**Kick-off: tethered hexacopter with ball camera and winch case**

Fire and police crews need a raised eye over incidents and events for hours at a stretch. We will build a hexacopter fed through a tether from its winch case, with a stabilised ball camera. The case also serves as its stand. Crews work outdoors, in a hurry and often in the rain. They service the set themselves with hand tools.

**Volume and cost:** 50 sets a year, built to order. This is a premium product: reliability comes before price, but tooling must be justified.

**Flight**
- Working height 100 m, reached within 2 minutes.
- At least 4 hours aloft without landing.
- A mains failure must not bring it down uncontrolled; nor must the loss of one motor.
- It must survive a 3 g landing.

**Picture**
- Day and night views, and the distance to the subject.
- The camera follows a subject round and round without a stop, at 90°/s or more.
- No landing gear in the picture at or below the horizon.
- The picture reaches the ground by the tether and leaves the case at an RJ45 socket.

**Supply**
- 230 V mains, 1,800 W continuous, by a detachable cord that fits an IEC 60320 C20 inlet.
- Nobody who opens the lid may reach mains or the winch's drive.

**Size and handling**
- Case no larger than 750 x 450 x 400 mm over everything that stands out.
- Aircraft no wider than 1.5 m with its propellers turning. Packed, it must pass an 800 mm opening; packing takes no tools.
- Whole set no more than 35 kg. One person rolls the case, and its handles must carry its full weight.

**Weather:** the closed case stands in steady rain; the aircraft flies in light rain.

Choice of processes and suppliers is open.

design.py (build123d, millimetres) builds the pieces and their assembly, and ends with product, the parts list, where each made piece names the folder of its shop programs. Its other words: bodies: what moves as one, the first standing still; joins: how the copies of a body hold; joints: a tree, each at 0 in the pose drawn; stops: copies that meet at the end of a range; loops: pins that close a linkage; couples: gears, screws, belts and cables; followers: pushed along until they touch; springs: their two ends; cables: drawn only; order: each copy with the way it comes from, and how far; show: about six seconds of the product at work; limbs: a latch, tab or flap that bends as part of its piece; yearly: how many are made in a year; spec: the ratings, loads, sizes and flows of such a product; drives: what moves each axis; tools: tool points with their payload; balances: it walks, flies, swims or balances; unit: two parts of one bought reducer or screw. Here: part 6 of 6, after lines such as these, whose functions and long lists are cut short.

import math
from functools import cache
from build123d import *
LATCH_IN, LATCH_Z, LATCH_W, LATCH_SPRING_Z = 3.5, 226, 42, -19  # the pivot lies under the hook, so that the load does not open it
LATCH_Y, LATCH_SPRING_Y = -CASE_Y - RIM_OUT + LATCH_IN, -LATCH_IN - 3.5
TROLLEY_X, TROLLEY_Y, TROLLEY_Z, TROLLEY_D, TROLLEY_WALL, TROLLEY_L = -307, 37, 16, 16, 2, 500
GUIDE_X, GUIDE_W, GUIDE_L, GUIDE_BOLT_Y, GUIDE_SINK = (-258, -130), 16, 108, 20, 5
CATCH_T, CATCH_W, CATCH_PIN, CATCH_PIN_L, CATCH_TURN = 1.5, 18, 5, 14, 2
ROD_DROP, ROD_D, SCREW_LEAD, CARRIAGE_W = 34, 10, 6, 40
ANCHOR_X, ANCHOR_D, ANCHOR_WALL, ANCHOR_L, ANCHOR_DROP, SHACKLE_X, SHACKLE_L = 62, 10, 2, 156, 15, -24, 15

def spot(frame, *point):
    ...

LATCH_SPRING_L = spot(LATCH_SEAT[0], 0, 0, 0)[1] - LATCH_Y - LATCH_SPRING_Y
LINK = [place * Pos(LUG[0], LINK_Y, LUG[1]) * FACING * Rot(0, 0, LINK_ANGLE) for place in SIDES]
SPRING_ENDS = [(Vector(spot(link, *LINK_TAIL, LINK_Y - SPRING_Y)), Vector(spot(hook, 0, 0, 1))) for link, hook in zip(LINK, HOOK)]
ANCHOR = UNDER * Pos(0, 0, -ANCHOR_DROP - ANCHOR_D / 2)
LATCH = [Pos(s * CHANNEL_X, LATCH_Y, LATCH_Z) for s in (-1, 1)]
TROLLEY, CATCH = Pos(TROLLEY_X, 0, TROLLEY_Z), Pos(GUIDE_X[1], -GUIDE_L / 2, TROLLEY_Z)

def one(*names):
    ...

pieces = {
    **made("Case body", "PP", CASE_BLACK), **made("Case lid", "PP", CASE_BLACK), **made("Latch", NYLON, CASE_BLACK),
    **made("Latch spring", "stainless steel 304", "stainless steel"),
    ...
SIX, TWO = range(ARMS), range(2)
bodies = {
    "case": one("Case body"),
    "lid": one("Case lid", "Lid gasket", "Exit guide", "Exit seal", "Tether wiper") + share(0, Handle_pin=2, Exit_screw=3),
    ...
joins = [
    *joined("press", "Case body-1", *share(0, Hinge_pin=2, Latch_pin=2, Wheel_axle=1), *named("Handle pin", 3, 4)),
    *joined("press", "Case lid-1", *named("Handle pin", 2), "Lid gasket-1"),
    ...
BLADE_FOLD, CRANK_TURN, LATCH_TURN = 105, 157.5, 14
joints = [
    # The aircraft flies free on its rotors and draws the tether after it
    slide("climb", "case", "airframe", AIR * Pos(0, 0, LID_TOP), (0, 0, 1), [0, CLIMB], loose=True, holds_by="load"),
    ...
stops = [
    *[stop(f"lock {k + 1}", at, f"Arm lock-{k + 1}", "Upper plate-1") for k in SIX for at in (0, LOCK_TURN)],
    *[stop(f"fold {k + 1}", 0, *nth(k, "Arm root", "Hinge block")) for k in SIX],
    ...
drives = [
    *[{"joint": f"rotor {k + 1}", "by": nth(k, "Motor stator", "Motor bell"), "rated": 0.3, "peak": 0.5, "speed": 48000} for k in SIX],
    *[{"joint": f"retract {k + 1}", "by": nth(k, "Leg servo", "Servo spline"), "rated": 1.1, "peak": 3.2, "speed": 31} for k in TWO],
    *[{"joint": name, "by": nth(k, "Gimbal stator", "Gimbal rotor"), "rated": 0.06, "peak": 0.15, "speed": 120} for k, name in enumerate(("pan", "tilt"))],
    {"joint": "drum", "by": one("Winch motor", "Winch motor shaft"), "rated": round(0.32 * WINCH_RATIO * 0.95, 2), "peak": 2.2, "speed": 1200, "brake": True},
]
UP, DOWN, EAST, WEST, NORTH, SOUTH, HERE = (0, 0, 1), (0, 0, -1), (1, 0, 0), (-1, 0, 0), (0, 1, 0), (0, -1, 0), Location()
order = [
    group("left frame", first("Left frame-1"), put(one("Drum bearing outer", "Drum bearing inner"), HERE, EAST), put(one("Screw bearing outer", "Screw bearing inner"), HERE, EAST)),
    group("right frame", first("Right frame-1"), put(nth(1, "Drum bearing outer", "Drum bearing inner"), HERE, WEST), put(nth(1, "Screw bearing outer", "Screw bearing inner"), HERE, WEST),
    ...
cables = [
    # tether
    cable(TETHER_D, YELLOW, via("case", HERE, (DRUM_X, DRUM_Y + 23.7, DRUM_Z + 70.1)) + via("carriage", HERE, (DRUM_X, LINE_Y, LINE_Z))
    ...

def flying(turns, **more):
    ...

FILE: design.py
product = {
    "name": "Tethered hexacopter with ball camera and winch case",
    "yearly": 50,
    "balances": True,
    "pieces": pieces,
    "bodies": bodies,
    "joins": joins,
    "joints": joints,
    "stops": stops,
    "loops": [{"between": [f"link {k + 1}", f"leg {k + 1}"], "at": spot(LINK[k], 0, 0, 0), "axis": [0, 1, 0]} for k in TWO],
    "couples": [
        {"follows": "winch rotor", "drive": "drum", "between": one("Motor pulley", "Drum pulley"), "belt": "Drive belt-1"},
        {"follows": "wind screw", "drive": "drum", "between": one("Screw pulley", "Wind pulley"), "belt": "Wind belt-1"},
        {"follows": "guide", "drive": "wind screw", "ratio": SCREW_LEAD / 360, "between": one("Wind nut", "Wind screw"), "unit": True},  # one stroke of its to and fro
    ],
    "limbs": [{"name": "trolley catch", "of": "Trolley catch-1", "box": [[TROLLEY_X - GUIDE_X[1], -CATCH_T - 1, -CATCH_W], [-GUIDE_W / 2, 1, CATCH_W]],
               "at": spot(CATCH, -GUIDE_W / 2, -CATCH_T / 2, 0), "axis": UP, "range": [0, CATCH_TURN], "with": ["Catch pin-1"]}],
    "followers": [{"joint": f"detent {k + 1}", "between": [f"Detent ball-{k + 1}", "Upper plate-1"], "toward": -1} for k in SIX] + [{"joint": "lifter", "between": one("Lifter pin", "Case lid"), "toward": 1}],
    "springs": [
        *[{"copy": f"Leg spring-{k + 1}", "from": [f"link {k + 1}", tuple(a)], "to": [f"leg {k + 1}", tuple(b)]} for k, (a, b) in enumerate(SPRING_ENDS)],
        *[{"copy": f"Latch spring-{k + 1}", "from": [f"latch {k + 1}", spot(LATCH[k], 0, LATCH_SPRING_Y, LATCH_SPRING_Z)], "to": ["case", spot(LATCH[k], 0, LATCH_SPRING_Y + LATCH_SPRING_L, LATCH_SPRING_Z)]} for k in TWO],
    ],
    "drives": drives,
    "tools": [{"on": "Shackle-1", "at": spot(ANCHOR, SHACKLE_X, 0, -SHACKLE_L - ANCHOR_D / 2), "payload_kg": 2}],  # the tether aloft and the winch's pull
    "cables": cables,
    "order": order,
    "show": [
        {"move": flying(2), "seconds": 1},
        {"move": flying(6, climb=520, drum=400), "seconds": 1.5, "steady": True},
        {"move": flying(10, **{"retract 1": CRANK_TURN, "retract 2": CRANK_TURN}), "seconds": 1.5, "steady": True},
        {"move": flying(14, pan=200, tilt=50), "seconds": 1.5, "steady": True},
        {"move": flying(17, pan=0, tilt=0, **{"retract 1": 0, "retract 2": 0}), "seconds": 1, "steady": True},
        {"move": flying(20, climb=0, drum=0), "seconds": 1.5},
    ],
    "spec": {"grams": 29400, "volts": 230, "watts": 1800,
             "loads": [{"on": "Motor stator-1", "newtons": 25, "way": UP}, {"on": "Anchor bar-1", "newtons": 31, "way": DOWN}, {"on": "Handle grip-1", "newtons": 472, "way": UP}]},
}
